**Hand-over note: cushion compact line, customer visit**

The customer fills cushion compacts for several cosmetics brands. Today six people do it by hand, and the doses drift. They want a dual-head rotary cushion filling machine, run by two people: one lays in open compacts, the other lays on retaining rings. We expect to sell 40 a year.

**The job**
- At least 15 finished compacts a minute.
- 8 to 15 g of liquid foundation (about 1 g/ml) into each sponge, within ±0.3 g, set separately for each head.
- Two shades at once. Each shade comes as a 40 litre batch, poured in by hand over a rim no higher than 1600 mm.
- The ring needs 400 N to snap home.
- Finished compacts go to the customer's belt. It is 200 mm wide, sets to any height from 800 to 900 mm, and may reach in over our machine.

**The compact (fixed)**
Body 68 mm across, rim 75 mm across and 5 mm high, total height 25 mm, sponge 63 mm. The hinged lid is 74 mm across and 8 mm thick. Open, its centre lies 84 mm from the cup's, and its underside 23 mm above the cup's base.

**The place**
- Floor space 2700 × 1400 mm. The goods lift takes 800 kg.
- Single-phase 220 V, 50/60 Hz, 32 A outlet; air at 6 bar.
- Cups between 750 and 1000 mm above the floor, for standing work.

**People and cleaning**
Hands are near the table all shift. No open gap there may close on a finger with more than 150 N, and each person needs an emergency stop within reach. A shade change, washing included, should take an hour with ordinary hand tools.

**Price**
They will pay about 48,000 euros, so it must cost us no more than 29,000 to build.

The designer's answer:

## What the numbers ask for

Fifteen compacts a minute from two heads gives 8 s a cycle. Two shades need two separate product paths, from hopper to nozzle.

The load cases are:
- **Ring press:** two punches, at least 400 N each, at the edge of the table.
- **Filling:** each cup is held against its nozzle while the sponge takes up to 15 g.
- **Dosing:** about 6 bar in the barrels, and far more if an outlet is shut.
- **Hands:** 150 N at any open gap.

## Eight stations, and what stands around them

The jobs are loading, filling, patting, ring laying, pressing and lifting out. Eight stations give the loader three places.

| Choice | Taken | Rejected, and why |
|---|---|---|
| Stations | 8, cups on radius 401 | 6 leave one loading place; 10 make neighbouring lid rests overlap by 4 mm on this radius, for two stations without a job |
| Closing cup to nozzle | lift the cups | pressing nozzles down loads the dial with 415 N × 0.401 m = 166 N m, which needs one more support under it, and flexes the product hoses every cycle |
| Dose drive | servo and ball screw | an air cylinder needs a stop set by hand to 0.3 mm for each product |
| Punch cylinders | bore 40: 1257 mm² × 0.6 = 754 N | bore 32 gives 482 N, which leaves only 82 N for friction and pressure drop |
| Hopper | 502 across | one as narrow as its pump (316) needs its rim at about 1660 for 40 litres |
| Deck | 10 mm steel on cross members | 20 mm adds nearly 170 kg and breaks the 800 kg limit |

The extractor reaches 1062 mm from the dial's centre with its rods out. Across the machine that would break the 1400 width, so it points along the length. The pumps stand opposite, side by side. Their hopper lids, 507 across at 680 pitch, span 1187 and stay over the 1200 deck.

## Turning the dial without hurting anyone

A bought cam indexer locks the dial at each stop. Its cam turns once for each step. The 370 W motor drives it through 30:1 from a single-phase inverter, set to 467 rpm for a step of 3.9 s. At the motor's full 1400 rpm a step would take 1.3 s, but the dial would carry nine times the energy.

An overload clutch set to 40 N m sits between indexer and dial. A nest's corner is 467 mm out, so it pushes with 40 / 0.467 = 86 N. The open lids reach in to 285 mm, where it is 140 N.

The air slides run on reduced pressure, except the grippers and the small patting cylinder, which gives 105 N. The strongest open strokes are the punches at 1 bar, and the drip tray and the extractor's lift at 2 bar, all 126 N. A punch gets 6 bar only within 4 mm of the rim, confirmed by two switches. The lifter gets it only when its two upper switches are on.

## Keeping 1500 N off the indexer

Two punches press with about 1500 N at radius 401. Carried by the dial alone, that is 600 N m at the indexer. A support therefore stands 0.3 mm under the dial at the press, set by a shim. Until the dial has sunk that far, the indexer carries the load; its share has yet to be worked out. Two more stand at loading places.

The reaction lifts the press head, 121 mm from its two 25 mm columns. That is 181 N m, or 91 N m each: 32 × 90,750 / (π × 25³) = 59 N/mm², where the core of hardened shafting yields at about 340. A knob and screw set the head's height.

## Fifteen grams, within 0.3

Each pump pushes two 25 mm pistons together, 982 mm² in all. A 15 mm stroke gives 14.7 ml, and the full 40 mm gives 39 ml. An error of 0.3 g equals 0.3 mm of travel, or 22° of the 5 mm screw.

At 6 bar the pistons need 590 N. The servo gives 1.27 × 2π × 0.9 / 0.005, or about 1430 N. Its peak of 4300 N against a shut nozzle, which blocks both barrels, makes 44 bar. The barrel's wall is 3.9 mm at its O-ring groove, so the stress is 4.4 × (32.8² + 25²) / (32.8² − 25²) = 17 N/mm², of the 200 or so that 316L bears.

A rotary valve joins each barrel to hopper or outlet. A sprung ball shuts the nozzle, and a tray slides under both nozzles between doses. The spring is 316 wire, as 304 would resist salts in the product less than the metal around it.

The patting cylinder's 30 mm stroke presses its pad 2 mm into the sponge, as deep as the nozzle goes. A stroke of 35 would press it in by 7 of the sponge's 20 mm, and could squeeze liquid back out.

For washing, the hopper unclamps, the product hoses unscrew, and the valve block slides off the barrels after four screws.

## Making forty a year inside 29,000 euros

The cost aim rules out moulds, even for the nest jaws at 640 a year. It also keeps servos to the two pumps; every other straight working stroke is an air cylinder.

| Pieces | Material | Process | What it asks of the shape |
|---|---|---|---|
| Frame | S235 tube 50 × 50 × 3 | saw, weld, drill, powder coat | rivet nut holes in the rails drilled after welding |
| Deck plate; skin | S235, 10 mm; 304, 2 mm | laser | in the plate, small holes and threads drilled, dowel holes milled |
| Doors, end panels, trims | 304, 1.5 mm | laser, fold | open corners |
| Pump covers, hood | DC01, 1.5 mm | laser, fold, paint | flat blanks |
| Dial, centre plate | aluminium tooling plate, 20 mm | routing | flat faces kept as supplied |
| Posts, press, extractor, pump plates | 6061-T6 | milling | stock sections, few set-ups |
| Columns, slide rods | hardened shaft steel | cut, face, tap | plain diameters |
| Valves; barrels, nozzles | 316L | milling; turning | bores open for honing and washing |
| Hoppers | 316L, 1.5 mm | spin, roll, weld, polish | round shells |
| Jaws, tray, punches, pads | acetal | milling, turning | solid, simple sections |
| Pistons, rotor bushes | PEEK | turning | pistons grooved for stock O-rings |

Bought parts include the indexer, clutch, motors, cylinders, grippers, ball screws, seals, valves, switchgear and sensors.

## Order of assembly

1. Weld, drill and coat the frame; fit feet, floor and switchgear.
2. Screw down the deck; hang index drive and lifter beneath it on dowels.
3. Fit clutch, hub, dial, centre plate and nests.
4. Align tray, heads, press and extractor with the dial locked.
5. Build each pump aside, set it on its bearers, wire and cover it, then clamp on the hopper.
6. Fit screen, doors and panels; lay the other wires and hoses; close the last covers.

## Check against the brief

| Target | Verdict |
|---|---|
| 15 a minute | Motions in sequence: tray 0.4, lift 0.35, valve 0.3, dose 1.0, valve 0.3, lower 0.35, tray 0.4, dial 3.9 = 7.0 s of 8 s. Hands have 4.1 s while the dial rests. The operators' pace is to be tested |
| 8–15 g; ±0.3 g | Range met, 39 ml available, each head on its own servo; accuracy to be tested |
| Two shades, 40 litres each | Met: separate paths, about 44 litres to the brim |
| Rim at most 1600 | Met: 1441 |
| Ring force 400 N | Met: 754 N at 6 bar |
| Belt | Met if its frame is at most about 236 wide, set to 876 with its end reaching in; 6 mm to spare on each side of the cups |
| 2700 × 1400 | Met as drawn, without screens and curtains: 2347 with slide rods out, × 1240. With them, to be worked out |
| 800 kg | Estimate 650 kg empty; to be weighed |
| 220 V, 32 A; 6 bar | Met: 25 A main breaker; the motors' drives take 50 or 60 Hz; at 6 bar the lifter, nearest its limit, needs 290 of its 415 N |
| Cups at 750–1000 | Met: base 876, rim 901 |
| 150 N | Static force at the dial is 140 N, only 7% under the limit, so the clutch's release must be measured; met at the air slides, 126 N, but where the extractor's head comes down, about 10 N of weight makes 136 N, to be measured. The valve couplings are round and turn 65 − 30 = 35 mm above the pump plate, so no gap closes there. Impact missed at the dial and at the extractor's slide, whose rods alone (2.2 kg at 0.4 m/s, 0.174 J) need 0.174 / (150 − 103 of air) = 3.7 mm, so it must run slower; at the other slides to be tested |
| Emergency stops | Three: screen, extractor, rear of deck. Missed for the loader: at the middle place the nearest is 861 mm from the deck's edge, beyond an arm, so one must be added in front. The ring layer's, 512 away, is to be tested |
| One-hour shade change | To be tested |
| 29,000 euros | Not costed; served by untooled parts and air drives |

Weak spots, all still open:
- No guard covers the dial. Safety rests on limited force and monitored switches, and needs a full risk assessment. The dial's momentum after the clutch lets go, and the valve couplings turning in the open, belong in it. At 1400 rpm the dial would reach 1.4 rad/s, and with its nests (about 5 kg m²) carry ½ × 5 × 1.4² = 4.9 J; at 150 N it would need 33 mm to stop. Slowed to 0.47 rad/s, it carries 0.55 J and needs 3.7 mm, still more than a finger gives. The inverter alone holds that speed, so a watch on it belongs in the assessment too. Before release, fixed screens, and light curtains that stop the dial, must keep hands off it while it turns. At the slower step the clutch's 40 N m can stop the dial in 5 × 0.47 / 40 = 0.06 s, while a hand at 2 m/s covers 120 mm, not the 350 mm of full speed; the 1400 width leaves 227 mm on each side of the dial. The model below has neither screens nor curtains; where they stand, whether the delays of curtains and brake fit into the rest, and the added cost, have yet to be worked out.
- The patting head has two seats but one tool, so one lane is not patted. If the customer wants both, a second tool must fill the empty seat.
- The extractor carries the cups only 14 mm past the deck's edge, and the lids stay mostly over the deck. So the belt's end must reach in, between cheeks 288 apart. A loop of hoses beside the rear one leaves the belt's frame about 236; the customer must confirm its width.
- The drip tray passes only 3 mm above the open lids. If samples stand higher, its saddle needs shims; 6 mm is free under the nozzles.

design.py (build123d, millimetres) builds the pieces and their assembly, and ends with product, the parts list, where each made piece names the folder of its shop programs. Its other words: bodies: what moves as one, the first standing still; joins: how the copies of a body hold; joints: a tree, each at 0 in the pose drawn; stops: copies that meet at the end of a range; couples: gears, screws, belts and cables; springs: their two ends; order: each copy with the way it comes from, and how far; show: about six seconds of the product at work; yearly: how many are made in a year; spec: the ratings, loads, sizes and flows of such a product; drives: what moves each axis; tools: tool points with their payload; harnesses: wires and cables with their ends, holds and runs, cut to length. Part 1 of 8:

FILE: design.py
"""Dual-head rotary cushion filling machine.

An eight-station dial carries pairs of open cushion compacts clockwise from the loading places
at the front, past filling head, tapping head, ring laying and ring press, to the extractor.
"""
import math
from collections import Counter, defaultdict, namedtuple
from contextlib import contextmanager

from build123d import *


# ---------------------------------------------------------------- sizes
RIGHT, LEFT, BACK, FRONT, UP, DOWN = (1, 0, 0), (-1, 0, 0), (0, 1, 0), (0, -1, 0), (0, 0, 1), (0, 0, -1)
ORIGIN, SIDES, CUT = (0, 0, 0), (-1, 1), Mode.SUBTRACT
PITCH = {3: 0.5, 4: 0.7, 5: 0.8, 6: 1, 8: 1.25, 10: 1.5, 12: 1.75, 20: 2.5}
G38, G38_PITCH = 16.66, 1.337
PORT_THREAD, PORT_STUD, PORT_BORE, PORT_GLAND = 12.5, 12, 8, 2.8  # ISO 1179-2 stud; its end squeezes an O-ring ahead of the thread
PORT_DEEP, STUD_NECK, STUD_SEAL_DEEP = PORT_STUD + PORT_GLAND, 14.7, 1.2
TAP_DRILL = {3: 2.5, 4: 3.3, 5: 4.2, 6: 5, 8: 6.8, 10: 8.5, 12: 10.2, G38: 15.25}
CLEARANCE = {3: 3.4, 4: 4.5, 5: 5.5, 6: 6.6, 8: 9, 10: 11, 12: 13.5}
CAP_HEAD = {3: (5.5, 2.5), 4: (7, 3), 5: (8.5, 4), 6: (10, 5), 8: (13, 6), 10: (16, 8), 12: (18, 10)}  # across, key
BUTTON_HEAD = {3: (5.7, 1.65, 2), 4: (7.6, 2.2, 2.5), 5: (9.5, 2.75, 3), 6: (10.5, 3.3, 4), 8: (14, 4.4, 5)}  # across, high, key
SUNK_HEAD = 2.24  # ISO 10642: head over thread
SHEET, EDGE_BREAK, CLINCH_HOLE, LEAD_IN, WASHER_T = 1.5, 0.25, 6.4, 0.6, 1.6
RIVET_NUT_D, RIVET_NUT_L, RIVET_NUT_HEAD, RIVET_NUT_BULGE = {4: 6, 6: 9}, {4: 9, 6: 12}, 0.5, 1.5


def grid(xs, ys, z=0):
    return [(x, y, z) for x in xs for y in ys]


def pair(size):
    return (-size / 2, size / 2)


def spaced(first, pitch, count):
    return [first + k * pitch for k in range(count)]


def circle(d, count, start=0, z=0):
    turns = [math.radians(start + 360 * k / count) for k in range(count)]
    return [(d / 2 * math.cos(a), d / 2 * math.sin(a), z) for a in turns]


def level(points, z):
    return [(p[0], p[1], z) for p in points]


def on_x(points, x):
    """A flat pattern stood up on the face at x."""
    return [(x, p[0], p[1]) for p in points]


def on_y(points, y):
    return [(p[0], y, p[1]) for p in points]


def moved(frame, points):
    return [tuple((frame * Pos(p)).position) for p in points]


# Cabinet
LENGTH, WIDTH, DECK_Z = 1824, 1200, 775
SKIN_T, DECK_T = 2, 10
TUBE, TUBE_WALL, TUBE_R, WELD_VENT, FOOT_HOLE = 50, 3, 5, 5, 22
FRAME_LOW, FRAME_TOP = 115, DECK_Z - SKIN_T - DECK_T
FRAME_MID, FRAME_H = (FRAME_LOW + FRAME_TOP) / 2, FRAME_TOP - FRAME_LOW
OPENING_H, OPENING_L, LONG_RAIL, END_RAIL = FRAME_H - 2 * TUBE, LENGTH - 2 * TUBE, LENGTH - 2 * TUBE_WALL, WIDTH - 2 * TUBE
POST_X, POST_Y, RAIL_RISE = (LENGTH - TUBE) / 2, (WIDTH - TUBE) / 2, (FRAME_H - TUBE) / 2
TOP_MEMBERS, LOW_MEMBERS = (-270, 500), (-560, 0, 500)
DECK_SCREWS_X, DECK_SCREWS_Y = (-463, 0, 463), (-394, 0, 394)
SKIN_SCREWS = [(52, -366, 0), (-253, -93, 0)]
RESET_AT, GROMMET_D = (844, -234, DECK_Z), 30
DECK_DOWEL = 10  # indexer and lifter are pinned to the deck
DOWEL_PLAY, DOWEL_FLOAT = 0.05, 3  # a dowel's room across and along a slot that only keeps a piece from turning
LONG_TRIM_SCREWS, END_TRIM_SCREWS, POST_TRIM_SCREWS = pair(1680), pair(1050), pair(520)
FOOT_PLATE, FOOT_PLATE_CUT, FOOT_PLATE_T = 190, 60, 10
CASTOR_IN, CASTOR_H, CASTOR_TURNS, FOOT_PAD_T = 90, 102, (300, 15, 90, 255), 5
FLOOR_L, FLOOR_W, FLOOR_X, FLOOR_Z = 830, 1166, 443, FRAME_LOW + TUBE
FLOOR_SCREWS = pair(640)
RAIL_FLOOR_SCREWS = [side * FLOOR_X + x for side in SIDES for x in FLOOR_SCREWS]
FLOOR_TIES_REAR, FLOOR_TIES_ACROSS, FLOOR_TIES_FRONT = grid(spaced(390, -130, 7), [480]), grid([292], spaced(400, -145, 6)), grid(spaced(195, -115, 5), [-260])
DOOR_L, DOOR_H, DOOR_DEEP, DOOR_GAP = 833, 544, 15, 1
DOOR_SEAL_T, DOOR_SEAL_Z = 3, (5, 14)  # round the door's folded edge, in a gap of 2
HINGE_X, HINGE_RISE, HINGE_LEAF, HINGE_H, HINGE_T = 861, 189.5, 39, 68, 8
HINGE_HOLE_X, HINGE_HOLES = POST_X - HINGE_X, pair(47)
HINGE_SCREWS = [side * HINGE_RISE + y for side in SIDES for y in HINGE_HOLES]
LATCH_X, LATCH_REACH = 804, 26
STOP_W, STOP_T, STOP_H = 15, 10, 100
SWITCH_AT, SWITCH_L, SWITCH_T, SWITCH_SCREWS, SWITCH_KEY_X = (5, 200), 52, 13, pair(38), 823  # door interlocks on the centre posts
PANEL_H, PANEL_FLANGE, PANEL_SCREWS, PANEL_PLAY = 546, 36, pair(522), 1
PANEL_L = END_RAIL - 2 * PANEL_PLAY  # washers pack it to the welded frame
WINDOW_AT, WINDOW_L, WINDOW_H, WINDOW_DEEP = (358, -104, 0), 293, 249, 125
AIR_UNIT_AT, AIR_UNIT_SCREWS = (5, 15, 0), grid(pair(52), [0])
AIR_AXIS, AIR_BOWLS, DUMP_X = 63, pair(104), 83
AIR_IN, AIR_OUT, DUMP_LEAD = (-23, 0, -25), (23, 0, -25), (23, 65, -18)  # in the backs of shut-off valve and dump valve
AIR_BOX_HOLES = level(moved(Pos(AIR_UNIT_AT), moved(Pos(-DUMP_X, 0), [AIR_IN]) + moved(Pos(DUMP_X, 0), [AIR_OUT, DUMP_LEAD])), 0)
BREAKER_AT, BREAKER_W, BREAKER_H = (-452, -2, 0), 70, 98
KEY_SWITCH_AT, KEY_SWITCH_SCREWS = (-436, 192, 0), grid(pair(56), pair(54))
INLET_AT, AIR_INLET_AT = (-470, -238, 0), (-395, -238, 0)
STOP_BOX_AT, STOP_BOX, STOP_BOX_H, STOP_BOX_SCREWS = (-190, 505, DECK_Z), 68, 53, grid(pair(54), [0])  # the ring layer's emergency stop
DEVICE_HOLE = 22.5  # 22 mm panel device
FAN_AT, FAN_SCREWS, FILTER_T = (-350, 120, 0), grid(pair(105), pair(105)), 10

# Switchgear; x and y count from the middle of the mounting plate, y upward
GEAR_AT, GEAR_L, GEAR_T, GEAR_FLANGE = (-570, -127), 530, 2.5, 32
GEAR_H = FRAME_TOP - FLOOR_Z - SHEET - WASHER_T  # washers pack it to the welded frame
GEAR_SCREWS_X, GEAR_SCREW_IN = pair(400), 20
GEAR_FEET = grid([GEAR_AT[0] + x for x in GEAR_SCREWS_X], [GEAR_AT[1] + GEAR_SCREW_IN])
DEVICE_ROW, TERMINAL_ROW, DRIVE_ROW, DUCT_ROWS = -150, 45, 85, (-40, -260)
DIN_H, DUCT_W, DUCT_H, DUCT_PITCH, DUCT_SLOT, UPRIGHT_DUCT_X, WIRE_LEVEL = 7.5, 40, 80, 24, 13, 240, 35
RAILS = {"Device rail": (Pos(-23, DEVICE_ROW), 478), "Terminal rail": (Pos(100, TERMINAL_ROW), 320)}  # place, length
DUCTS = {"Wiring duct": ([Pos(0, y) for y in DUCT_ROWS], 520), "Upright duct": ([Pos(UPRIGHT_DUCT_X, DEVICE_ROW) * Rot(0, 0, 90)], 178)}
Device = namedtuple("Device", "row places size clamps")  # size: width, height, depth; clamps: columns, pitch, tiers
DEVICES = {
    "Mains terminals": Device(DEVICE_ROW, [-249], (25, 56, 62), (3, 8.2, 3)),
    "Circuit breaker": Device(DEVICE_ROW, [-217, -180, -143], (36, 85, 70), (2, 18, 1)),
    "Contactor": Device(DEVICE_ROW, [-101, -55], (45, 85, 90), (4, 10, 3)),
    "Power supply": Device(DEVICE_ROW, [-11], (40, 125, 113), (7, 5, 2)),
    "Safety relay": Device(DEVICE_ROW, [44], (67.5, 100, 112), (16, 3.5, 3)),
    "Controller": Device(DEVICE_ROW, [147], (136, 100, 81), (32, 3.81, 1)),
    "Terminal strip": Device(TERMINAL_ROW, spaced(-30, 36, 8), (35.6, 70, 60), (10, 3.5, 3)),
    "Servo drive": Device(DRIVE_ROW, [-105, -238], (45, 146, 160), (3, 7.5, 1)),
    "Inverter": Device(DRIVE_ROW, [-172], (72, 146, 130), (6, 7.5, 1)),
}
TIER, SHOULDER = 10, 0.7  # from one tier of clamps to the next; a device's depth at its clamps, over its full depth
DRIVE_SCREWS, BUS_SOCKETS, CONTROLLER_SOCKET = grid([0], pair(160)), (-45, -15), -55
DRIVE_FIXINGS = [p for piece in ("Servo drive", "Inverter") for x in DEVICES[piece].places for p in moved(Pos(x, DRIVE_ROW), DRIVE_SCREWS)]
GEAR_BUSHES = grid((-228, 10, 174), [235])

# Ways and fittings of wires and hoses
TIE_ROD_D, TIE_ROD_L, TIE_RODS_Y = 8, 1770, (-370, 260)
TIE_ROD_Z = FRAME_TOP - TUBE - TIE_ROD_D / 2
MOUNT_W, MOUNT_H, TIE_BRIDGE, BUSH_D, STUD_SEAT = 19, 5, 12, 45, 3
CLEAT_H, CLEAT_T, CLEAT_SCREW = 7, 2.5, (11, 0, 0)
CABLE_GLAND, CABLE_GLAND_H, CABLE_GLAND_THREAD, CABLE_GRIP = 32, 28, 19, 12  # M32x1.5
LOOMS = {"filling head": 6, "tapping head": 8, "press": 19, "slide": 13, "pick": 11, "front pump": 13, "rear pump": 13}  # across, where they pass the deck
HEAD_CABLE_HOLE, PRESS_CABLE_HOLE, EXTRACTOR_CABLE_HOLES = (127, -34, 0), (121, 104, 0), grid([805], pair(240))
Elbow = namedtuple("Elbow", "thread pitch stud d axis reach")
ELBOWS = {4: Elbow(5, 0.8, 4, 9, 8, 16), 6: Elbow(9.73, 0.907, 6, 14, 12, 22)}  # speed controls M5 and G1/8, by their tube
ISLAND_AT, ISLAND_L, ISLAND_W, ISLAND_T, ISLAND_PITCH = (240, 420, FRAME_TOP), 330, 80, 32, 20
ISLAND_SCREWS = grid(pair(ISLAND_L - 20), pair(60))
# Punches and lifter travel on 1 bar. Two valves in series, each on a safe output of its own, raise their common supply to 6 bar.
FORCE_VALVES = ("press force A", "press force B")
REGULATED = {FORCE_VALVES[1]: 1, "drip tray": 2, "pick slide": 2.5, "pick lift": 2}  # bar, sealed: no open gap closes with more than 130 N of air
# Each valve's tube and outlets
ISLAND_VALVES = {**dict.fromkeys(FORCE_VALVES, (6, 0)), "front valve": (6, 2), "rear valve": (6, 2), "fill lift": (6, 2), "lift vacuum": (4, 1), "tapper": (4, 1), "drip tray": (4, 2),
                 "ring punch 1": (6, 2), "ring punch 2": (6, 2), "pick slide": (6, 2), "pick lift": (4, 2), "pick grip": (4, 1), "pick vacuum": (4, 1)}
ISLAND_SLOTS = dict(zip(ISLAND_VALVES, spaced((1 - len(ISLAND_VALVES)) * ISLAND_PITCH / 2, ISLAND_PITCH, len(ISLAND_VALVES))))
ISLAND_PORTS = {name: [(ISLAND_SLOTS[name], ISLAND_W / 2, z) for z in (9, 21)[:outlets]] for name, (_, outlets) in ISLAND_VALVES.items() if outlets}
SOLENOID_W, SOLENOID_Y, SOLENOID_H, PRESSURE_SWITCH_L = 18, (-70, 40), 40, 24
EXHAUST_PORT, EXHAUST_HOSE_D, BULKHEAD_L = (ISLAND_L / 2 - 13, 16, ISLAND_T), 12, 28  # the one outlet of all valves, pilots and ejectors
EXHAUST_AT = (ISLAND_AT[0] + EXHAUST_PORT[0] - FLOOR_X, ISLAND_AT[1] - EXHAUST_PORT[1], 0)  # in a floor sheet
TRAPS = {"lift": Pos(-105, 205), "pick": Pos(605, 170) * Rot(0, 0, 180)}  # they hang under the deck
TRAP_H, TRAP_SCREWS, TRAP_PORTS = 28, grid(pair(54), [0]), grid(pair(20), [18], 15)
HOSE_GROUPS = {110: ("front valve", "rear valve"), 170: ("fill lift", "lift vacuum", "tapper"),  # by the x at which they join the loom
               370: ("ring punch 1", "ring punch 2"), 440: ("pick slide", "pick lift", "pick grip", "pick vacuum")}
MAIN_HOSE_D, PUSH_IN = 10, 12
CONDUIT_SEAT = 4  # from the floor to the wires in their conduit

# Operator's screen
SCREEN_POST_AT = (-796, -530, DECK_Z)
POST_D, POST_WALL, FLANGE_D, FLANGE_T, SOCKET_D, SOCKET_H, SOCKET_FLOOR = 38, 2, 112, 16, 54, 82, 22
FLANGE_SCREWS, SOCKET_SCREWS_Z = [(-40, -12, 0), (40, -12, 0), (0, 42, 0)], (40, 66)
BOX_RISE, BOX_L, BOX_H, BOX_DEEP, BOX_BACK = 435, 296, 184, 121, 71
FRONT_DEEP, FRONT_PROUD, FRONT_PLAY = 32, 12, 0.5
FRONT_SCREWS_X, FRONT_SCREW_IN = pair(220), 10
TOUCH_L, TOUCH_H, TOUCH_T, TOUCH_BODY = 276, 174, 5, (246, 144)
TOUCH_SCREWS = grid(pair(260), pair(120))
SCREEN_STAYS, STAY_L, STAY_STUD = TOUCH_SCREWS[1::2], BOX_DEEP + FRONT_PROUD - 2 * SHEET, 5.5  # behind the upper corners
TOWER_D, TOWER_FOOT_T, TOWER_STEM, TOWER_TIER = 90, 12, 75, 48
TOWER_SCREWS = circle(68, 4, 45)

# Dial
DIAL_X, DIAL_D, DIAL_T, DIAL_Z, STATIONS = 313, 946, 20, 866, 8
STEP = 360 / STATIONS
FILL_ANGLE, TAP_ANGLE, PRESS_ANGLE, PICK_ANGLE = 180, 135, 45, 0
CUP_R, LANES, LIFT_HOLE = 401, pair(112), 55
CENTRE_D, CENTRE_T, CENTRE_Z, CENTRE_HOLE = 560, 20, 891, 72
CENTRE_SCREWS, SPARE_HOLES = circle(98, 8), grid([233], pair(62))
HUB_D, HUB_BORE, HUB_SPIGOT, TURRET_Z = 200, 124, 140, 790
CLUTCH_H, CLUTCH_FOOT, CLUTCH_NM = 36, 14, 40  # overload clutch: even a step in 1.3 s would take only 24 N m; it lets go at 86 N on a nest's corner
TRIP_DISC_D, TRIP_DISC_Z, CLUTCH_SENSOR_AT = 290, (6, 8), (DIAL_X + 40, 132, 0)
HUB_Z = TURRET_Z + CLUTCH_H
HUB_H = DIAL_Z - DIAL_T - HUB_Z
HUB_SCREWS, HUB_DOWELS = circle(170, 6), circle(170, 2, 30)
CLUTCH_DOWEL, HUB_SLOT_DEEP = HUB_DOWELS[0], 9
TURRET_SCREWS, TURRET_DOWELS = (moved(Rot(0, 0, 15), points) for points in (HUB_SCREWS, HUB_DOWELS))
SEAL_D, SEAL_H, SEAL_CASE_T, SEAL_LIP = 226, 8, 1, 1
DIAL_EYES = circle(400, 3)  # for M8 eye bolts, under the centre plate
NEST_L, NEST_W, NEST_T = 230, 104, 10
NEST_RIBS, RIB_W, RIB_H = pair(206), 12, 5
NEST_SCREWS = [(-38, -20, 0), (38, 20, 0)]
NEST_DOWELS = [(-38, 20, 0), (38, -20, 0)]
JAW_W, JAW_T, JAW_FLOOR, JAW_SCREW = 34, 14, 6.4, 31
JAW_PLAY, JAW_LEAD, JAW_LEAD_ANGLE = 0.4, 5, 30
REST_L, REST_W, REST_SCREWS = 200, 32, pair(170)
CRADLE_W, CRADLE_H, CRADLE_FLARE = 69.5, 5, 3
CUP_D, CUP_RIM, CUP_RIM_H, CUP_H, SPONGE_D = 68, 75, 5, 25, 63
CUP_FOOT, CUP_RING, CUP_FLOOR = 3, 48.2, 5  # the foot ring centres the cup on its lift pad
LID_D, LID_T, LID_OFFSET, LID_RISE = 74, 8, 84, 23
CUP_Z = DIAL_Z + NEST_T
SUPPORT_R, SUPPORT_ANGLES, SUPPORT_GAP, SUPPORT_FOOT_T = 412, (45, 225, 315), 0.3, 12
SUPPORT_L, SUPPORT_W, SUPPORT_SCREWS, SUPPORT_SEAT = 110, 32, grid([0], pair(80)), 5
SUPPORT_NOSE, SUPPORT_ARM, FINGER_ROOM = (27, 50), 15, 25
SHIM_T = 1  # nominal: the fitter picks the shim that leaves the gap

# Indexer and its motor
INDEXER_X, INDEXER_W, INDEXER_H, INDEXER_POST = (-190, 120), 240, 222, 116
INDEXER_SCREWS, INDEXER_DOWELS = grid((-165, 95), pair(190)), [(-165, 60, 0), (65, -100, 0)]
CAM_X, CAM_Z, CAM_SHAFT = -110, -111, 25
WORM_CENTRES, WORM_FLANGE, WORM_INPUT, WORM_RATIO = 50, 90, 95, 30  # worm box 050
WORM_W, WORM_SCREWS, WORM_COVER_SCREWS = 87, grid(pair(124), (-5, 45)), circle(80, 4, 45)
MOTOR_SCREWS = circle(85, 4, 45)  # IEC 71 B14
DWELL_SCREWS, DWELL_BAR, DWELL_BAR_T = WORM_SCREWS[1::2], (35, 65), 30
DWELL_Y, DWELL_T, DWELL_HUB, DWELL_LOBE = 18, 14, 45, 64

# Cup lifter
LIFT_STROKE, CUP_LIFT, PAD_D, PAD_T = 70, 28, 47.2, 12
LIFTER_T, LIFTER_SCREWS, LIFTER_DOWELS = 12, grid(pair(56), pair(170)), grid([0], pair(170))
LIFT_BUSH_D, LIFT_BUSH_SCREWS = 28, circle(38, 4, 45)  # LMK16L
LIFT_CYLINDER_L, LIFT_CYLINDER_SCREWS = 44 + LIFT_STROKE, grid(pair(32.5), pair(32.5))  # ISO 21287, bore 32
LIFT_PORTS = [(-24, 0, z) for z in (-9, 8 - LIFT_CYLINDER_L)]
YOKE_T, YOKE_Z = 15, FRAME_TOP - LIFTER_T - LIFT_CYLINDER_L - 7
LIFT_GROOVES, LIFT_MAGNET = pair(22), -22  # the switches' grooves, and the middle of the raised piston
LIFT_SETTING, SETTING_STUD, SETTING_STUD_IN, SETTING_NUT_T = 5, 60, 15, 5  # each pad is set up or down by so much, on its own stud
LIFT_ROD_Z = YOKE_Z + 2 * SETTING_NUT_T + LIFT_SETTING
LIFT_ROD_D, LIFT_ROD_BORE, LIFT_ROD_L = 16, 7, CUP_Z + CUP_LIFT + CUP_FOOT - PAD_T - LIFT_ROD_Z
ROD_PORT, ROD_FITTING_AXIS, PAD_HOLE, PAD_RECESS, PAD_SUCKER_STEM = (7, 0, 32), 22, 10.2, 7, 17
ROD_FITTING_HEX = (1, 16)  # a long hexagon, which stands out of the pick plate for a spanner

# Filling and tapping heads; x runs outward from the cups
HEAD_Z, HEAD_W, HEAD_T, BEAM_T = 988, 210, 12, 24
HEAD_X, BEAM_X = (-49, 102), (69, 156)
HEAD_POSTS, HEAD_POST, HEAD_POST_H = grid([127], pair(150)), (25, 38), HEAD_Z - BEAM_T - DECK_Z
HEAD_SCREWS, BEAM_HOLES = grid([83], (-75, 0, 75)), grid([120], pair(96))
EYE_X, EYE_W, EYE_H, EYE_T, EYE_D, EYE_RISE, EYE_SCREWS = 139, 78, 80, 8, 46, 46, pair(50)
TOOL_D, COLLAR_D, COLLAR_T, COLLAR_PROUD = 30, 42, 4, 0.2
STRIP_T, STRIP_SCREWS, SENSOR_STUD = 3, pair(64), 4.5
SENSOR_AIM, SENSOR_CABLE = Pos(0, 0, -8) * Rot(0, 30, 0), (11, 0, -10)  # its ball joint is locked with the beam on the open lid
SENSOR_TURN = math.degrees(math.atan2(STRIP_SCREWS[1], LID_OFFSET + STRIP_SCREWS[0]))
SPONGE_PRESS, TOOL_FACE_D, TOOL_FACE_T = 2, 58, 10
TOOL_DROP = HEAD_Z - (CUP_Z + CUP_H + CUP_LIFT) + SPONGE_PRESS
NOZZLE_TOP, NOZZLE_THREAD, NOZZLE_THREAD_L, THREAD_RELIEF = 12, 24, 12, 2
TAP_STROKE, TAP_NOSE, TAP_ROD_HOLE, TAP_PORT = 30, 20, 10.5, (0, -21, 6)
TAP_DROP = HEAD_Z - (CUP_Z + CUP_H) + SPONGE_PRESS - TAP_STROKE  # to the raised pad's face; its full stroke presses the sponge as deep as a nozzle does
TAP_SWITCH = (15, 0, 22)
TAP_BOSS_D, TAP_RECESS_D, TAP_PAD_H, TAP_STUD = 18, 20, 20, 12  # the pad's boss lies inside the sleeve
SEAT_Z, SEAT_D, BALL_D, BALL_LIFT, BALL_ROOM = -18, PORT_BORE, 10, 3, 13
BALL_Z = SEAT_Z - math.sqrt(BALL_D**2 - SEAT_D**2) / 2
SPREADER_FLOOR, JETS, JET_D, JET_CIRCLE = 2, 8, 2.5, 13
CHANNEL_W, CHANNEL_DEEP, CHANNEL_CIRCLE = 4, 0.6, 48
CHAMBER_D, CHAMBER_H, TIP_PLAY = 21, 2, 0.2  # an O-ring under the nozzle's tip walls the chamber and keeps the thread dry
RIM_SEAL_SEAT, RIM_SEAL_BODY, RIM_SEAL_FITTED = 60, 5.5, 7  # V-ring 60 A: 9 high when free, it seals from 6 to 8
SEAL_BEAD_D, BRIM_D, BRIM_T = 62, 70, 2
BRIM_Z, SPREADER_H = SPONGE_PRESS + RIM_SEAL_FITTED, SPREADER_FLOOR + CHAMBER_H + NOZZLE_THREAD_L
SPREADER_BOSS, SPREADER_FLATS, NOZZLE_FLATS, NOZZLE_FLATS_Z = 50, 46, 27, (-41, -29)  # for spanners
SPRING_D, SPRING_WIRE, STEM_D, STEM_SEAT = 9, 0.8, 6, 4
STEM_L = TOOL_DROP + BALL_Z - BALL_D / 2 - BALL_LIFT
SPRING_L = TOOL_DROP - SPREADER_FLOOR + BALL_Z - math.sqrt(BALL_D**2 - (SPRING_D - 2 * SPRING_WIRE) ** 2) / 2
HOSE_D, FITTING_L, INLET_PORTS = 10, 15, grid(pair(19), [24], 10)  # product hoses and their branch elbows

# Drip tray
TRAY_L, TRAY_W, TRAY_H, TRAY_WALL, TRAY_Z, TRAY_STROKE = 182, 84, 11, 4, 910, 160
TWIN_W, TWIN_T, TWIN_RODS, TWIN_PLATE, TWIN_GAP = 84, 35, pair(52), 12, 3
TWIN_SCREWS_Y, TWIN_PLATE_SCREWS = pair(18), pair(24)
TWIN_MAGNET, TRAY_SWITCH_L, TRAY_SWITCH_REACH = 20, 30, 95  # the middle of the pistons when the rods are out; from the switch's middle to the end of its sleeve
TRAY_LUG_W, TRAY_LUG_OUT, THUMB_SCREW_L = 48, 6, 20
TRAY_CYLINDER_X, TRAY_CYLINDER_L, TRAY_CYLINDER_HOLES = -171, 198, (16, 140)
SADDLE_L, SADDLE_H, SADDLE_FOOT_T = 152, 37, 6
SADDLE_SCREWS = grid((22, 124), pair(112))

# Ring press; x runs outward from the cups
PRESS_Z, PRESS_T, PRESS_X, PRESS_W = 1055, 24, (-49, 167), 240
COLUMN_X, COLUMN_D, COLUMN_SEAT, COLUMN_BUSH_D = 121, 25, 60, 28
COLUMN_SCREW, COLUMN_THREAD = 80, 22  # an M12 draws each column down onto the floor of its seat
PRESS_DOWN, PRESS_UP = 25, 5
PEDESTAL, PEDESTAL_H = (60, 160), PRESS_Z - PRESS_T - PRESS_DOWN - DECK_Z
PEDESTAL_SCREWS = grid(pair(36), pair(120))
HOUSING_H, HOUSING_FLANGE_T, HOUSING_SCREWS = 45, 8, grid(pair(54), pair(54))
BRIDGE_Z, BRIDGE_T, BRIDGE_H, BRIDGE_SEAT = PRESS_Z + HOUSING_H + PRESS_UP, 32, 71, 20
COLUMN_L = BRIDGE_Z + BRIDGE_SEAT - (DECK_Z + PEDESTAL_H - COLUMN_SEAT)
LEAD, LEAD_JOURNAL, LEAD_NUT_SCREWS = 4, 12, circle(38, 4, 45)  # Tr16x4
LEAD_BUSH_D, LEAD_BUSH_L, LEAD_BUSH_FLANGE = 14, 12, 20
COUNTER_H, KNOB_PLAY, COUNTER_SCREWS = 40, 0.1, [(-20, 18, 0), (20, 18, 0)]
PRESS_STROKE, PUNCH_H, PUNCH_RECESS, PUNCH_STUD = 50, 35, 10, 24
PRESS_NOSE, PUNCH_THREAD, RING_SENSOR_D = 30, 12, 18  # M30x1.5, M12x1.25, M18x1
PRESS_PORTS, PRESS_GROOVES = [(0, 27, 92), (0, 27, 8)], (45, 20)  # and a groove for each channel's switches
SAFE_GAP = 4  # a punch gets its full force only this near to the rim
RING_R, RING_PROUD = 32, 3  # the middle of a retaining ring's face, and how high it lies on its cup before it is pressed
GAUGE_AT, GAUGE_PIVOT, GAUGE_STUD, GAUGE_LEAD = (50, -36, -PRESS_T), 8, 10, (0, 9, -10)  # from each punch's axis
GAUGE_TURN = math.degrees(math.atan2(GAUGE_AT[1], GAUGE_AT[0]))
GAUGE_TILT = math.degrees(math.atan2(math.hypot(*GAUGE_AT[:2]) - RING_R, PRESS_Z - PRESS_T - GAUGE_PIVOT - CUP_Z - CUP_H - RING_PROUD))
GAUGE_AIM = Pos(0, 0, -GAUGE_PIVOT) * Rot(0, GAUGE_TILT, 0)
PRESS_ROD_END = CUP_Z + CUP_H + PRESS_STROKE + PUNCH_H - PRESS_Z
HOLDER_AT, HOLDER_H, HOLDER_RECESS, HOLDER_SCREWS = (8, -PRESS_W / 2 - 1, 0), 30, 8, grid(pair(44), [18])
HOLDER_R, HOLDER_TURN, HOLDER_LOCK_Z, HOLDER_LOCK_L = 36, -50, 12, 25  # a set screw from the side locks the sensor

# Extractor
HOOD_X, HOOD_W, HOOD_Z, HOOD_H = (772, 1142), 328, 982, 123
HOOD_L, HOOD_MID = HOOD_X[1] - HOOD_X[0], sum(HOOD_X) / 2
CHEEK_T, CHEEK_FOOT, CHEEK_SCREWS_X = 20, 88, (20, 66)
CHEEKS_Y = pair(HOOD_W - CHEEK_T)
BED_X, BED_T, BED_SCREWS_X = (1000, 1133), 18, (1010, 1123)
BED_MID = sum(BED_X) / 2
BLOCK_T, BLOCK_W, BLOCK_SCREWS = 25, 210, pair(80)
SLIDE_Z, SLIDE_RODS, SLIDE_ROD_D, SLIDE_ROD_L, SLIDE_STROKE = 1027, pair(150), 20, 440, 250
SLIDE_BUSH_D, SLIDE_BARREL, SLIDE_NOSE = 28, 30, 22  # nose M22x1.5, ISO 6432
SLIDE_BUSH_T, SLIDE_BUSH_BORE, SLIDE_BUSH_SCREWS = 6, SLIDE_ROD_D + 0.15, circle(37, 4, 45)
SLIDE_ROD_TIP, SLIDE_ROD_THREAD, COUPLER_SOCKET, COUPLER_STUD = -50 - SLIDE_STROKE, 22, 9, 11  # ISO 6432: WF 28, AM 22
SLIDE_PORTS, BAND_T, BAND_REACH = [(-14, 0, 14), (16, 0, 303.5)], 0.6, SLIDE_BARREL / 2 + 5
SLIDE_MAGNET = 35  # the middle of the piston while the head is over the dial
BAR_X, BAR_T, BAR_L, BAR_H = 673, 12, 316, 40
COUPLER_L = BED_X[0] + BLOCK_T + SLIDE_ROD_TIP + COUPLER_SOCKET - BAR_X - BAR_T
BAR_CLEAT, CHEEK_CLEAT = (BAR_T / 2, 122, -BAR_H / 2), (80, -CHEEK_T / 2, 90)  # the screws at both ends of the rolling loop
LOOP_NOTCH, LOOP_NOTCH_Y = 45, (110, 142)  # in the bed
BUTTON_X, BUTTON_PLATE_T, BUTTON_SCREWS = 1062, 3, pair(36)
PICK_STROKE, PICK_CYLINDER_L, PICK_CYLINDER_HOLES = 30, 90, (36, 78)
SUCKER_H, PICK_PLATE_T, VACUUM_AXIS, VACUUM_REACH = 18, 8, 12, 14
SUCKER_X, SUCKER_STEM = DIAL_X + CUP_R - LID_OFFSET, 16
GRIP_X, GRIP_STROKE, GRIP_H, GRIP_SCREWS = DIAL_X + CUP_R, 4, 15, [(-12, -22, 0), (12, 22, 0)]  # a gripper over each cup
GRIP_JAW, FINGER_SCREWS = (3, 25), grid((9, 19), [0])  # from the cup's axis, closed
FINGER_W, FINGER_WINDOW, FINGER_SILL = 30, 20, 4
PICK_DROP = 30  # from the suction cups to the line's conveyor
PICK_X, PICK_PLATE_Z = BAR_X - TWIN_T / 2, CUP_Z + LID_RISE + LID_T + SUCKER_H
PICK_CYLINDER_Z = PICK_PLATE_Z + PICK_PLATE_T + TWIN_PLATE + TWIN_GAP + PICK_STROKE

# Dosing pumps; the origin is the middle of the valve, y runs toward the other pump
PUMP_X, PUMP_Y, PUMP_Z = -347, 340, 933
BASE_X, BASE_W, BASE_Y, BASE_R = (-431, 69), 316, 55, 25
PUMP_PLATE_Z, PUMP_PLATE_T, SKIRT_PLAY = -65, 10, 0.5
BASE_H = PUMP_Z + PUMP_PLATE_Z - DECK_Z
BEARER_X, BEARER_T, BEARER_H = (-400, 59), 15, BASE_H - PUMP_PLATE_T
BEARERS_Y = pair(BASE_W - 2 * SHEET - BEARER_T)
BEARER_DECK_SCREWS, BEARER_PLATE_SCREWS = (-370, 20), (-385, -150)
SKIRT_SCREWS = grid((-315, -243, -171), [50])
FACE_SCREW = (BASE_X[1] - PUMP_PLATE_T / 2, BASE_Y, 0)
METERS, METER_CUTOUT = grid(pair(112), [42]), 45.5  # meter 48
COVER_FRONT, COVER_H, COVER_BAR_Y, COVER_SPACER = -96, 112, 50, 8
COVER_SCREWS = grid((-349, -159), [COVER_BAR_Y])
VALVE_L, VALVE_W, VALVE_TOP, VALVE_FOOT, VALVE_FOOT_H = 86, 136, 39, 24, 30
VALVE_SCREWS, VALVE_SEAT = grid(pair(56), pair(162)), 10
BARRELS, PORT_D, FEED_SLOT, FEED_SLOT_DEEP = pair(60), 14, 16, 12
DISH_D, DISH_DEEP = 78, 10  # the throat drains into the feed slot
ROTOR_D, STUB_D = 40, 24
ROTOR_LAND, JOURNAL_D, GLAND_W, THRUST_T = 108, 36, 3.4, 2  # seals and bushes lie outside the ports
ROTOR_GAP, JOURNAL_PLAY, BUSH_PLAY, STUB_HOLE = 0.18, 0.05, 0.01, STUB_D + 0.5
ROTOR_L, ROTOR_BUSH_L = VALVE_W - 2 * THRUST_T - 0.2, (VALVE_W - ROTOR_LAND) / 2 - GLAND_W
CAP_D, CAP_T, CAP_SCREWS = 62, 6, circle(51, 3)
ACTUATOR_Y, ACTUATOR_L, ACTUATOR_T, ACTUATOR_H, TABLE_T = 150, 140, 59, 84, 8
ACTUATOR_SCREWS, TABLE_SCREWS = grid(pair(100), [25]), circle(48, 4, 45)
ACTUATOR_PORTS = on_x(grid([38], pair(40)), -ACTUATOR_L / 2)
COUPLING_D, COUPLING_L, COUPLING_FLANGE_T, DISC_L = 36, 18, 6, 18
TONGUE_W, TONGUE_H, TONGUE_PLAY, DISC_PLAY = 8, 6, 0.1, 0.2  # Oldham coupling
PEG_D, PEG_H, DISC_HOLE = 6, 5.5, 7  # the disc floats round the peg, and hangs on it while the valve block is out
DISC_Y = ACTUATOR_Y - TABLE_T - COUPLING_L + TONGUE_H - DISC_PLAY - DISC_L
STUB_END = DISC_Y + TONGUE_H - DISC_PLAY
BARREL_X, BARREL_L, BARREL_D, BORE = -31, 94, 36, 25
BARREL_RING_Z, RING_GROOVE_W, RING_GROOVE_DEEP = 4.5, 2.7, 1.6  # for O-rings of 2 mm cord
DOSE_STROKE, DOSE = 40, 15  # a pump's two barrels give 39 ml at most, and 14.7 ml to a compact
PISTON_X, PISTON_L, PISTON_RINGS, PISTON_ROD_D, PISTON_STUD = -74, 22, (6, 16), 14, 14
HOLDER_X, HOLDER_T, DRIVE_W, DRIVE_TOP = -113, 15, 156, 35.5
HOLDER_FEET = grid([HOLDER_X - HOLDER_T / 2], pair(120))
CROSSHEAD_X, CROSSHEAD_T, CROSSHEAD_H = -174, 30, 52
GUIDES, GUIDE_D, GUIDE_SEAT, GUIDE_BUSH_D = pair(124), 12, 10, 21
BRACKET_X, BRACKET_WALL, BRACKET_FLOOR, SERVO_X = -236, 20, -35, -312
BUFFER_D, REAR_BUFFER_T = 26, 5  # short, on a steel spacer, so that the crosshead stops before the home sensor
BUFFER_SPACER_L = CROSSHEAD_X - CROSSHEAD_T - REAR_BUFFER_T - BRACKET_X
BRACKET_FEET = grid([BRACKET_X - BRACKET_WALL / 2], pair(100)) + grid([SERVO_X + 22], pair(40))
COVER_BAR_SCREWS = (HOLDER_X - HOLDER_T / 2, BRACKET_X - BRACKET_WALL / 2)
BALL_LEAD, NUT_SCREWS, FK_SCREWS, SERVO_SCREWS = 5, circle(38, 4, 45), circle(44, 4, 45), circle(70, 4, 45)  # nut 16, FK 12, servo 60
NUT_SEAT, FK_SEAT, SERVO_SEAT = 28, 36, 50
GREASE_PORT = circle(48, 1, 67.5)[0]  # in the rim of the nut's flange
HUB_CLAMPS, HOME_SENSOR_AT = grid([10.5], (5.5, 29.5)), (-45, 16, 0)
RISER_AT, RISER_D, RISER_WALL, RISER_H, RISER_PLATE_X, RISER_PLATE_T = (-435, 0, DECK_Z), 57, 4, 185, (-85, 163), 12
RISER_SCREWS = grid((-65, 100), pair(84))
RISER_PLUG_D, RISER_WAIST, RISER_SET_SCREW = RISER_D - 2 * RISER_WALL - 0.6, 45, 6
RISER_BORE, RISER_LOOM = 22, 17

# Hoppers
FERRULE_D, NECK_D, NECK_BORE, FERRULE_LIP, GASKET_T, GASKET_BEAD, BEAD_D = 91, 70, 66, 2.85, 1.5, 83.5, 3  # DIN 32676 DN65
FERRULE_TAPER = (FERRULE_D - NECK_D) / 2 * math.tan(math.radians(20))
VALVE_FERRULE_H, FERRULE_WAIST, NECK_H, CLAMP_LUG, GASKET_SQUEEZE = 38, 11, 50, 63, 0.4
HOPPER_D, CONE_ANGLE, KNUCKLE_R, SHELL_H = 502, 41, 50, 111
CONE_CORNER = (HOPPER_D - NECK_D) / 2 / math.tan(math.radians(CONE_ANGLE))
CONE_H = math.ceil(CONE_CORNER + KNUCKLE_R * math.tan(math.radians(CONE_ANGLE / 2)))
HOPPER_LID_H, HOPPER_LID_R, HOPPER_LID_FLAT, HOPPER_LID_STEP, HOPPER_LID_PLAY = 37, 29, 422, 4, 1
HOPPER_LID_SEAT, LID_RING_BORE = 7, 492  # the lid lies on the rim by a flat ring, clear of its knuckle


def station(angle, z=0, r=CUP_R):
    """The frame of a dial station: x outward, the origin between its two cups."""
    return Pos(DIAL_X, 0, z) * Rot(0, 0, angle) * Pos(r, 0, 0)


def pump_points(side, points):
    """Points of the front pump as they lie on the pump of that side, which is its mirror image."""
    return [(x, -side * y, z) for x, y, z in points]


def pump_frame(side):
    return Pos(PUMP_X, side * PUMP_Y, PUMP_Z)


# ---------------------------------------------------------------- features, used inside BuildPart
def span(size):
    return sorted(size) if isinstance(size, tuple) else pair(size)


def outline(corners, plane=Plane.XY):
    """A sketch through corners (u, v) or (u, v, radius)."""
    with BuildSketch() as sketch:
        Polygon(*[c[:2] for c in corners], align=None)
        for u, v, radius in (c for c in corners if len(c) > 2 and c[2]):
            fillet(sketch.vertices().sort_by_distance((u, v, 0))[0], radius)
    return plane * sketch.sketch


def prism(corners, depth, plane=Plane.XY, mode=Mode.ADD):
    low, high = span(depth)
    extrude(outline(corners, plane.offset(low)), high - low, dir=plane.z_dir, mode=mode)


def block(x, y, z, r=0, mode=Mode.ADD, plane=Plane.XY):
    """A box; each size is a width about zero or a (from, to) pair, r rounds the upright edges."""
    (x0, x1), (y0, y1) = span(x), span(y)
    prism([(x0, y0, r), (x1, y0, r), (x1, y1, r), (x0, y1, r)], z, plane, mode)


def facing(point, way):
    return Plane(origin=point, z_dir=way).location


def rounds(d, points, way, length, mode=Mode.ADD):
    with Locations(*[facing(p, way) for p in points]):
        Cylinder(d / 2, length, align=(Align.CENTER, Align.CENTER, Align.MIN), mode=mode)


def holes(d, points, way, depth):
    rounds(d, points, way, depth, CUT)


def tapped(m, points, way, depth):
    """Blind threads, drilled three pitches deeper."""
    holes(m, points, way, depth)
    holes(TAP_DRILL[m], points, way, depth + 3 * PITCH[m])


def reamed(d, points, way, depth):
    """Blind H7 holes; the drill goes further than the reamer."""
    holes(d, points, way, depth)
    holes(d - 0.2, points, way, depth + 1.5)


def lead_ins(d, points, way, size=LEAD_IN):
    with Locations(*[facing(p, way) for p in points]):
        Cone(d / 2 + size, d / 2, size, align=(Align.CENTER, Align.CENTER, Align.MIN), mode=CUT)


def seats(d, points, way, depth, lead=LEAD_IN):
    """Bores with a lead-in."""
    holes(d, points, way, depth)
    lead_ins(d, points, way, lead)


def rivet_nut_holes(m, points, way):
    seats(RIVET_NUT_D[m], points, way, TUBE_WALL, RIVET_NUT_HEAD)


def air_ports(tube, points, way, reach):
    """Threads for speed controls on spot faces, and the drillings behind them."""
    elbow = ELBOWS[tube]
    holes(elbow.d + 1, points, -Vector(way), 5)
    holes(elbow.thread, points, way, elbow.stud + 1)
    holes(3, points, way, reach)


def push_in(tube, points, way, depth=PUSH_IN):
    holes(tube, points, way, depth)
    holes(0.7 * tube, points, way, depth + 4)


def product_ports(points, way):
    """G3/8 ports with a flat floor."""
    holes(G38, points, way, PORT_THREAD)
    holes(TAP_DRILL[G38], points, way, PORT_DEEP)


def port_stud():
    """ISO 1179-2 form E, G3/8, under a shoulder on z = 0 that is grooved for its seal."""
    neck, r = STUD_NECK / 2, G38 / 2
    turned([(0, 0), (neck, 0), (neck, -2.5), (r, -2.5), (r, 1 - PORT_STUD), (neck, -PORT_STUD), (0, -PORT_STUD)])
    groove((STUD_NECK, 19.4), (0, STUD_SEAL_DEEP))
    holes(PORT_BORE, [ORIGIN], DOWN, PORT_STUD)


def counterbored(m, points, way, depth, sink=None):
    holes(CLEARANCE[m], points, way, depth)
    holes(math.ceil(CAP_HEAD[m][0] + 1), points, way, sink or m)


def countersunk(m, points, way, depth):
    with Locations(*[facing(p, -Vector(way)) for p in points]):
        CounterSinkHole(CLEARANCE[m] / 2, SUNK_HEAD * m / 2, depth, 90)


def slots(length, width, points, depth, angle=0, plane=Plane.XY, mode=CUT):
    low, high = span(depth)
    with BuildSketch(plane.offset(low)) as sketch:
        with Locations(*[p[:2] for p in points]):
            SlotOverall(length, width, rotation=angle)
    extrude(sketch.sketch, high - low, dir=plane.z_dir, mode=mode)


def aimed(point, target):
    return Plane(point, Vector(target) - Vector(point), UP)


def dowel_slot(d, point, pivot, depth):
    """A slot for the dowel at point; it runs toward the dowel or spigot that centres the piece."""
    slots(d + DOWEL_FLOAT, d + DOWEL_PLAY, [ORIGIN], (0, depth), plane=aimed(point, pivot))


def hexagon(flats, depth, plane=Plane.XY, mode=Mode.ADD):
    prism([p[:2] for p in circle(flats / math.cos(math.pi / 6), 6)], depth, plane, mode)


def two_flats(across, heights):
    """Two flats on round work, square to y."""
    for side in SIDES:
        block(100, (side * across / 2, side * 50), heights, mode=CUT)


def turned(profile, mode=Mode.ADD):
    """A solid of revolution about z through corners (r, z) or (r, z, radius)."""
    revolve(outline(profile, Plane.XZ), Axis.Z, mode=mode)


def groove(diameters, heights):
    (r0, r1), (z0, z1) = (d / 2 for d in diameters), heights
    turned([(r0, z0), (r1, z0), (r1, z1), (r0, z1)], CUT)


def spun(profile, t):
    """A spun wall, t thick to the left of the profile (r, z, radius)."""
    points = [Vector(r, z) for r, z, _ in profile]
    ways = [(b - a).normalized() for a, b in zip(points, points[1:])]
    other = []
    for point, (_, _, radius), before, after in zip(points, profile, ways[:1] + ways, ways + ways[-1:]):
        corner = point + Vector(UP).cross(before + after) * (t / (1 + before.dot(after)))
        other.append((corner.X, corner.Y, radius and radius - math.copysign(t, before.cross(after).Z)))
    turned(profile + other[::-1])


def flange(out, reach, bend, wall, height, t):
    """A wall folded up at reach toward out, inside radius t; bend and wall are the spans of the bend and the flat above it."""
    plane = Plane(origin=Vector(out) * reach, x_dir=out, z_dir=Vector(out).cross(Vector(UP)))
    low, high = span(bend)
    with BuildSketch(plane.offset(low)) as sketch:
        with Locations((-2 * t, 2 * t)):
            Circle(2 * t)
            Circle(t, mode=CUT)
            Rectangle(2 * t, 2 * t, align=(Align.MIN, Align.MAX), mode=Mode.INTERSECT)
    extrude(sketch.sketch, high - low, dir=plane.z_dir)
    block((-t, 0), (2 * t, height), wall, plane=plane)


def pan(length, width, end_height, side_height, t=SHEET):
    """A sheet on z = 0 with four walls folded up; the end walls cover the corners."""
    block(length - 4 * t, width - 4 * t, (0, t))
    for side in SIDES:
        flange((side, 0, 0), length / 2, width - 4 * t, width, end_height, t)
        flange((0, side, 0), width / 2, length - 4 * t, length - 2 * t - 0.6, side_height, t)


def channel(length, width, height, t):
    block(length, width - 4 * t, (0, t))
    for side in SIDES:
        flange((0, side, 0), width / 2, length, length, height, t)


def break_edges(part, t=SHEET):
    """Both edges of every cut round a sheet and its windows; round holes and the ends of bends are drawn square."""
    skin = part.faces().filter_by(lambda face: 2 * face.area / sum(edge.length for edge in face.edges()) > t)
    rims = Counter(edge for face in skin for edge in face.edges() if not edge.is_closed)
    chamfer([edge for edge, faces in rims.items() if faces == 1 and round(edge.bounding_box().max.Z, 2) != 2 * t], EDGE_BREAK)


def break_rim(part):
    chamfer(part.edges().sort_by(SortBy.LENGTH)[-2:], EDGE_BREAK)


def square_tube(length, plane):
    block(TUBE, TUBE, length, TUBE_R, plane=plane)
    block(TUBE - 2 * TUBE_WALL, TUBE - 2 * TUBE_WALL, length, TUBE_R - TUBE_WALL, CUT, plane)


def shaft(d, length, edge=0.5):
    turned([(0, 0), (d / 2 - edge, 0), (d / 2, edge), (d / 2, length - edge), (d / 2 - edge, length), (0, length)])


# ---------------------------------------------------------------- standard parts
def make_cap_screw(m, length):
    head, key = CAP_HEAD[m]
    with BuildPart() as part:
        turned([(0, -length), (m / 2, -length), (m / 2, 0), (head / 2, 0), (head / 2, 0.9 * m), (0.45 * head, m), (0, m)])
        hexagon(key, (0.45 * m, m), mode=CUT)
    return part.part


def make_button_screw(m, length):
    head, high, key = BUTTON_HEAD[m]
    with BuildPart() as part:
        turned([(0, -length), (m / 2, -length), (m / 2, 0), (head / 2, 0), (head / 2, 0.15 * high), (0.45 * head, 0.4 * high), (0.24 * head, high), (0, high)])
        hexagon(key, (0.4 * high, high), mode=CUT)
    return part.part

def make_sunk_screw(m, length):
    with BuildPart() as part:
        turned([(0, -length), (m / 2, -length), (m / 2, (1 - SUNK_HEAD) * m / 2), (SUNK_HEAD * m / 2, 0), (0, 0)])
        hexagon(2 * m / 3, (-0.44 * m, 0), mode=CUT)
    return part.part


def make_set_screw(m, length):
    with BuildPart() as part:
        rounds(m, [ORIGIN], DOWN, length)
        hexagon(m / 2, (-m / 2, 0), mode=CUT)
    return part.part


def make_nut(m, flats, high):
    with BuildPart() as part:
        hexagon(flats, (0, high))
        holes(m, [ORIGIN], UP, high)
    return part.part


def make_clinch_nut():
    with BuildPart() as part:
        turned([(2.5, -0.9), (3.2, -0.9), (3.2, 0), (4.35, 0), (4.35, 2), (2.5, 2)])
    return part.part


def make_rivet_nut(m):
    """As set in a tube's wall, its head flush with z = 0."""
    r, end, bulge = RIVET_NUT_D[m] / 2, -RIVET_NUT_L[m], -TUBE_WALL - RIVET_NUT_BULGE
    with BuildPart() as part:
        turned([(r - 0.7, 0), (r + RIVET_NUT_HEAD, 0), (r, -RIVET_NUT_HEAD), (r, -TUBE_WALL), (r + 1, -TUBE_WALL), (r + 1, bulge), (r, bulge),
                (r, end), (m / 2, end), (m / 2, bulge), (r - 0.7, bulge)])
    return part.part


def make_sleeve(d, bore, length):
    with BuildPart() as part:
        rounds(d, [ORIGIN], UP, length)
        holes(bore, [ORIGIN], UP, length)
    return part.part


def make_dowel(d, length):
    with BuildPart() as part:
        shaft(d, length)
    return part.part


def make_o_ring(bore, cord):
    with BuildPart() as part:
        Torus((bore + cord) / 2, cord / 2)
    return part.part


def make_stud_seal():
    """DIN 3869 profile ring, drawn before the port's face, z = 0, squeezes it."""
    neck = STUD_NECK / 2
    with BuildPart() as part:
        turned([(neck, 0.6), (8.7, -0.3), (9.2, -0.3), (9.45, 0.3), (9.45, STUD_SEAL_DEEP), (neck, STUD_SEAL_DEEP)])
    return part.part


def make_flanged_bush(d, bore, length, flange_d):
    """Wrapped plain bush; the flange's outer face is z = 0."""
    t = (d - bore) / 2
    with BuildPart() as part:
        turned([(bore / 2, -length), (d / 2, -length), (d / 2, -t), (flange_d / 2, -t), (flange_d / 2, 0), (bore / 2, 0)])
    return part.part


def make_grease_nipple():
    """DIN 71412 A, M6."""
    with BuildPart() as part:
        turned([(0, -5), (3, -5), (3, 0), (2.2, 3), (2.2, 5), (3.25, 7), (2, 10), (0, 10)])
        hexagon(7, (0, 3))
    return part.part


def make_tie_mount():
    with BuildPart() as part:
        block(MOUNT_W, MOUNT_W, (0, 1.5), 2)
        block(11, 7, (1.5, MOUNT_H))
        block(6, 7, (1.5, MOUNT_H - 1.2), mode=CUT)
    return part.part


def make_tie_cleat():
    with BuildPart() as part:
        block((-7, CLEAT_SCREW[0] + 6), 12, (0, CLEAT_T), 2)
        block(11, 7, (CLEAT_T, CLEAT_H))
        block(6, 7, (CLEAT_T, CLEAT_H - 2), mode=CUT)
        holes(CLEARANCE[4], [CLEAT_SCREW], UP, CLEAT_T)
    return part.part


def make_cable_gland(loom):
    """It seals on the deck, z = 0. Its insert has a hole for each line; they are drawn as one."""
    r, top = CABLE_GLAND / 2, CABLE_GLAND_H
    with BuildPart() as part:
        turned([(0, -CABLE_GLAND_THREAD), (r, -CABLE_GLAND_THREAD), (r, top, 5), (0, top)])
        for high in ((0, 6), (11, 22)):
            hexagon(36, high)
        holes(loom, [(0, 0, top)], DOWN, CABLE_GRIP)
        holes(25, [(0, 0, top - CABLE_GRIP)], DOWN, top + CABLE_GLAND_THREAD)
    return part.part


def make_cable_bush():
    r = BUSH_D / 2
    with BuildPart() as part:
        turned([(r - 2.5, -12), (r, -12), (r, 0), (r + 2.5, 0), (r + 2.5, 2), (r - 2.5, 2, 1)])
    return part.part


def make_earth_stud():
    """Its toothed washer and nut stand off the flange by the thickness of a ring terminal."""
    with BuildPart() as part:
        turned([(0, 0), (7, 0), (7, STUD_SEAT), (3, STUD_SEAT), (3, 12), (0, 12)])
        rounds(11, [(0, 0, STUD_SEAT + 1.5)], UP, 0.7)
        hexagon(10, (STUD_SEAT + 2.2, STUD_SEAT + 7.2))
    return part.part


def make_speed_control(tube):
    """One-way throttle in a swivelling elbow; the tube leaves toward +x."""
    thread, _, stud, d, axis, reach = ELBOWS[tube]
    with BuildPart() as part:
        turned([(0, -stud), (thread / 2, -stud), (thread / 2, 0), (d / 2, 0), (d / 2, axis + tube), (2, axis + tube), (2, 2 * axis - 3), (4, 2 * axis - 3), (4, 2 * axis), (0, 2 * axis)])
        rounds(tube + 3.5, [(0, 0, axis)], RIGHT, reach)
        push_in(tube, [(reach, 0, axis)], LEFT, reach - 4)
        holes(2.5, [(0, 0, axis)], DOWN, axis + stud)
    return part.part


def make_slot_switch():
    """Lies in a cylinder's groove, under z = 0; its lead leaves upward."""
    with BuildPart() as part:
        block(22, 5, (-5, 0))
        holes(2.5, [(8, 0, 0)], DOWN, 1)  # lamp
    return part.part


def make_switch_band():
    """A strap round the barrel; its two ends pinch the switch."""
    with BuildPart() as part:
        rounds(SLIDE_BARREL + 2 * BAND_T, [(0, 0, -4)], UP, 8)
        block((0, BAND_REACH), 5 + 2 * BAND_T, 8)
        block((0, BAND_REACH), 5, 8, mode=CUT)
        holes(SLIDE_BARREL, [(0, 0, -4)], UP, 8)
    return part.part


# ---------------------------------------------------------------- cabinet
def make_tie_rod():
    with BuildPart() as part:
        rounds(TIE_ROD_D, [(-TIE_ROD_L / 2, 0, 0)], RIGHT, TIE_ROD_L)
    return part.part


def make_corner_post():
    """The door hangs on its face toward -y; at two corners it stands on its head."""
    with BuildPart() as part:
        square_tube(OPENING_H, Plane.XY)
        rivet_nut_holes(6, on_y(grid([0], HINGE_SCREWS), -TUBE / 2), BACK)
        holes(CLEARANCE[5], on_x(grid([0], HINGE_SCREWS), TUBE / 2), LEFT, TUBE_WALL)
        holes(CLEARANCE[5], on_y(grid([0], PANEL_SCREWS), -TUBE / 2), BACK, TUBE)
        holes(CLEARANCE[5], on_x(grid([0], PANEL_SCREWS), TUBE / 2), LEFT, TUBE)
    return part.part
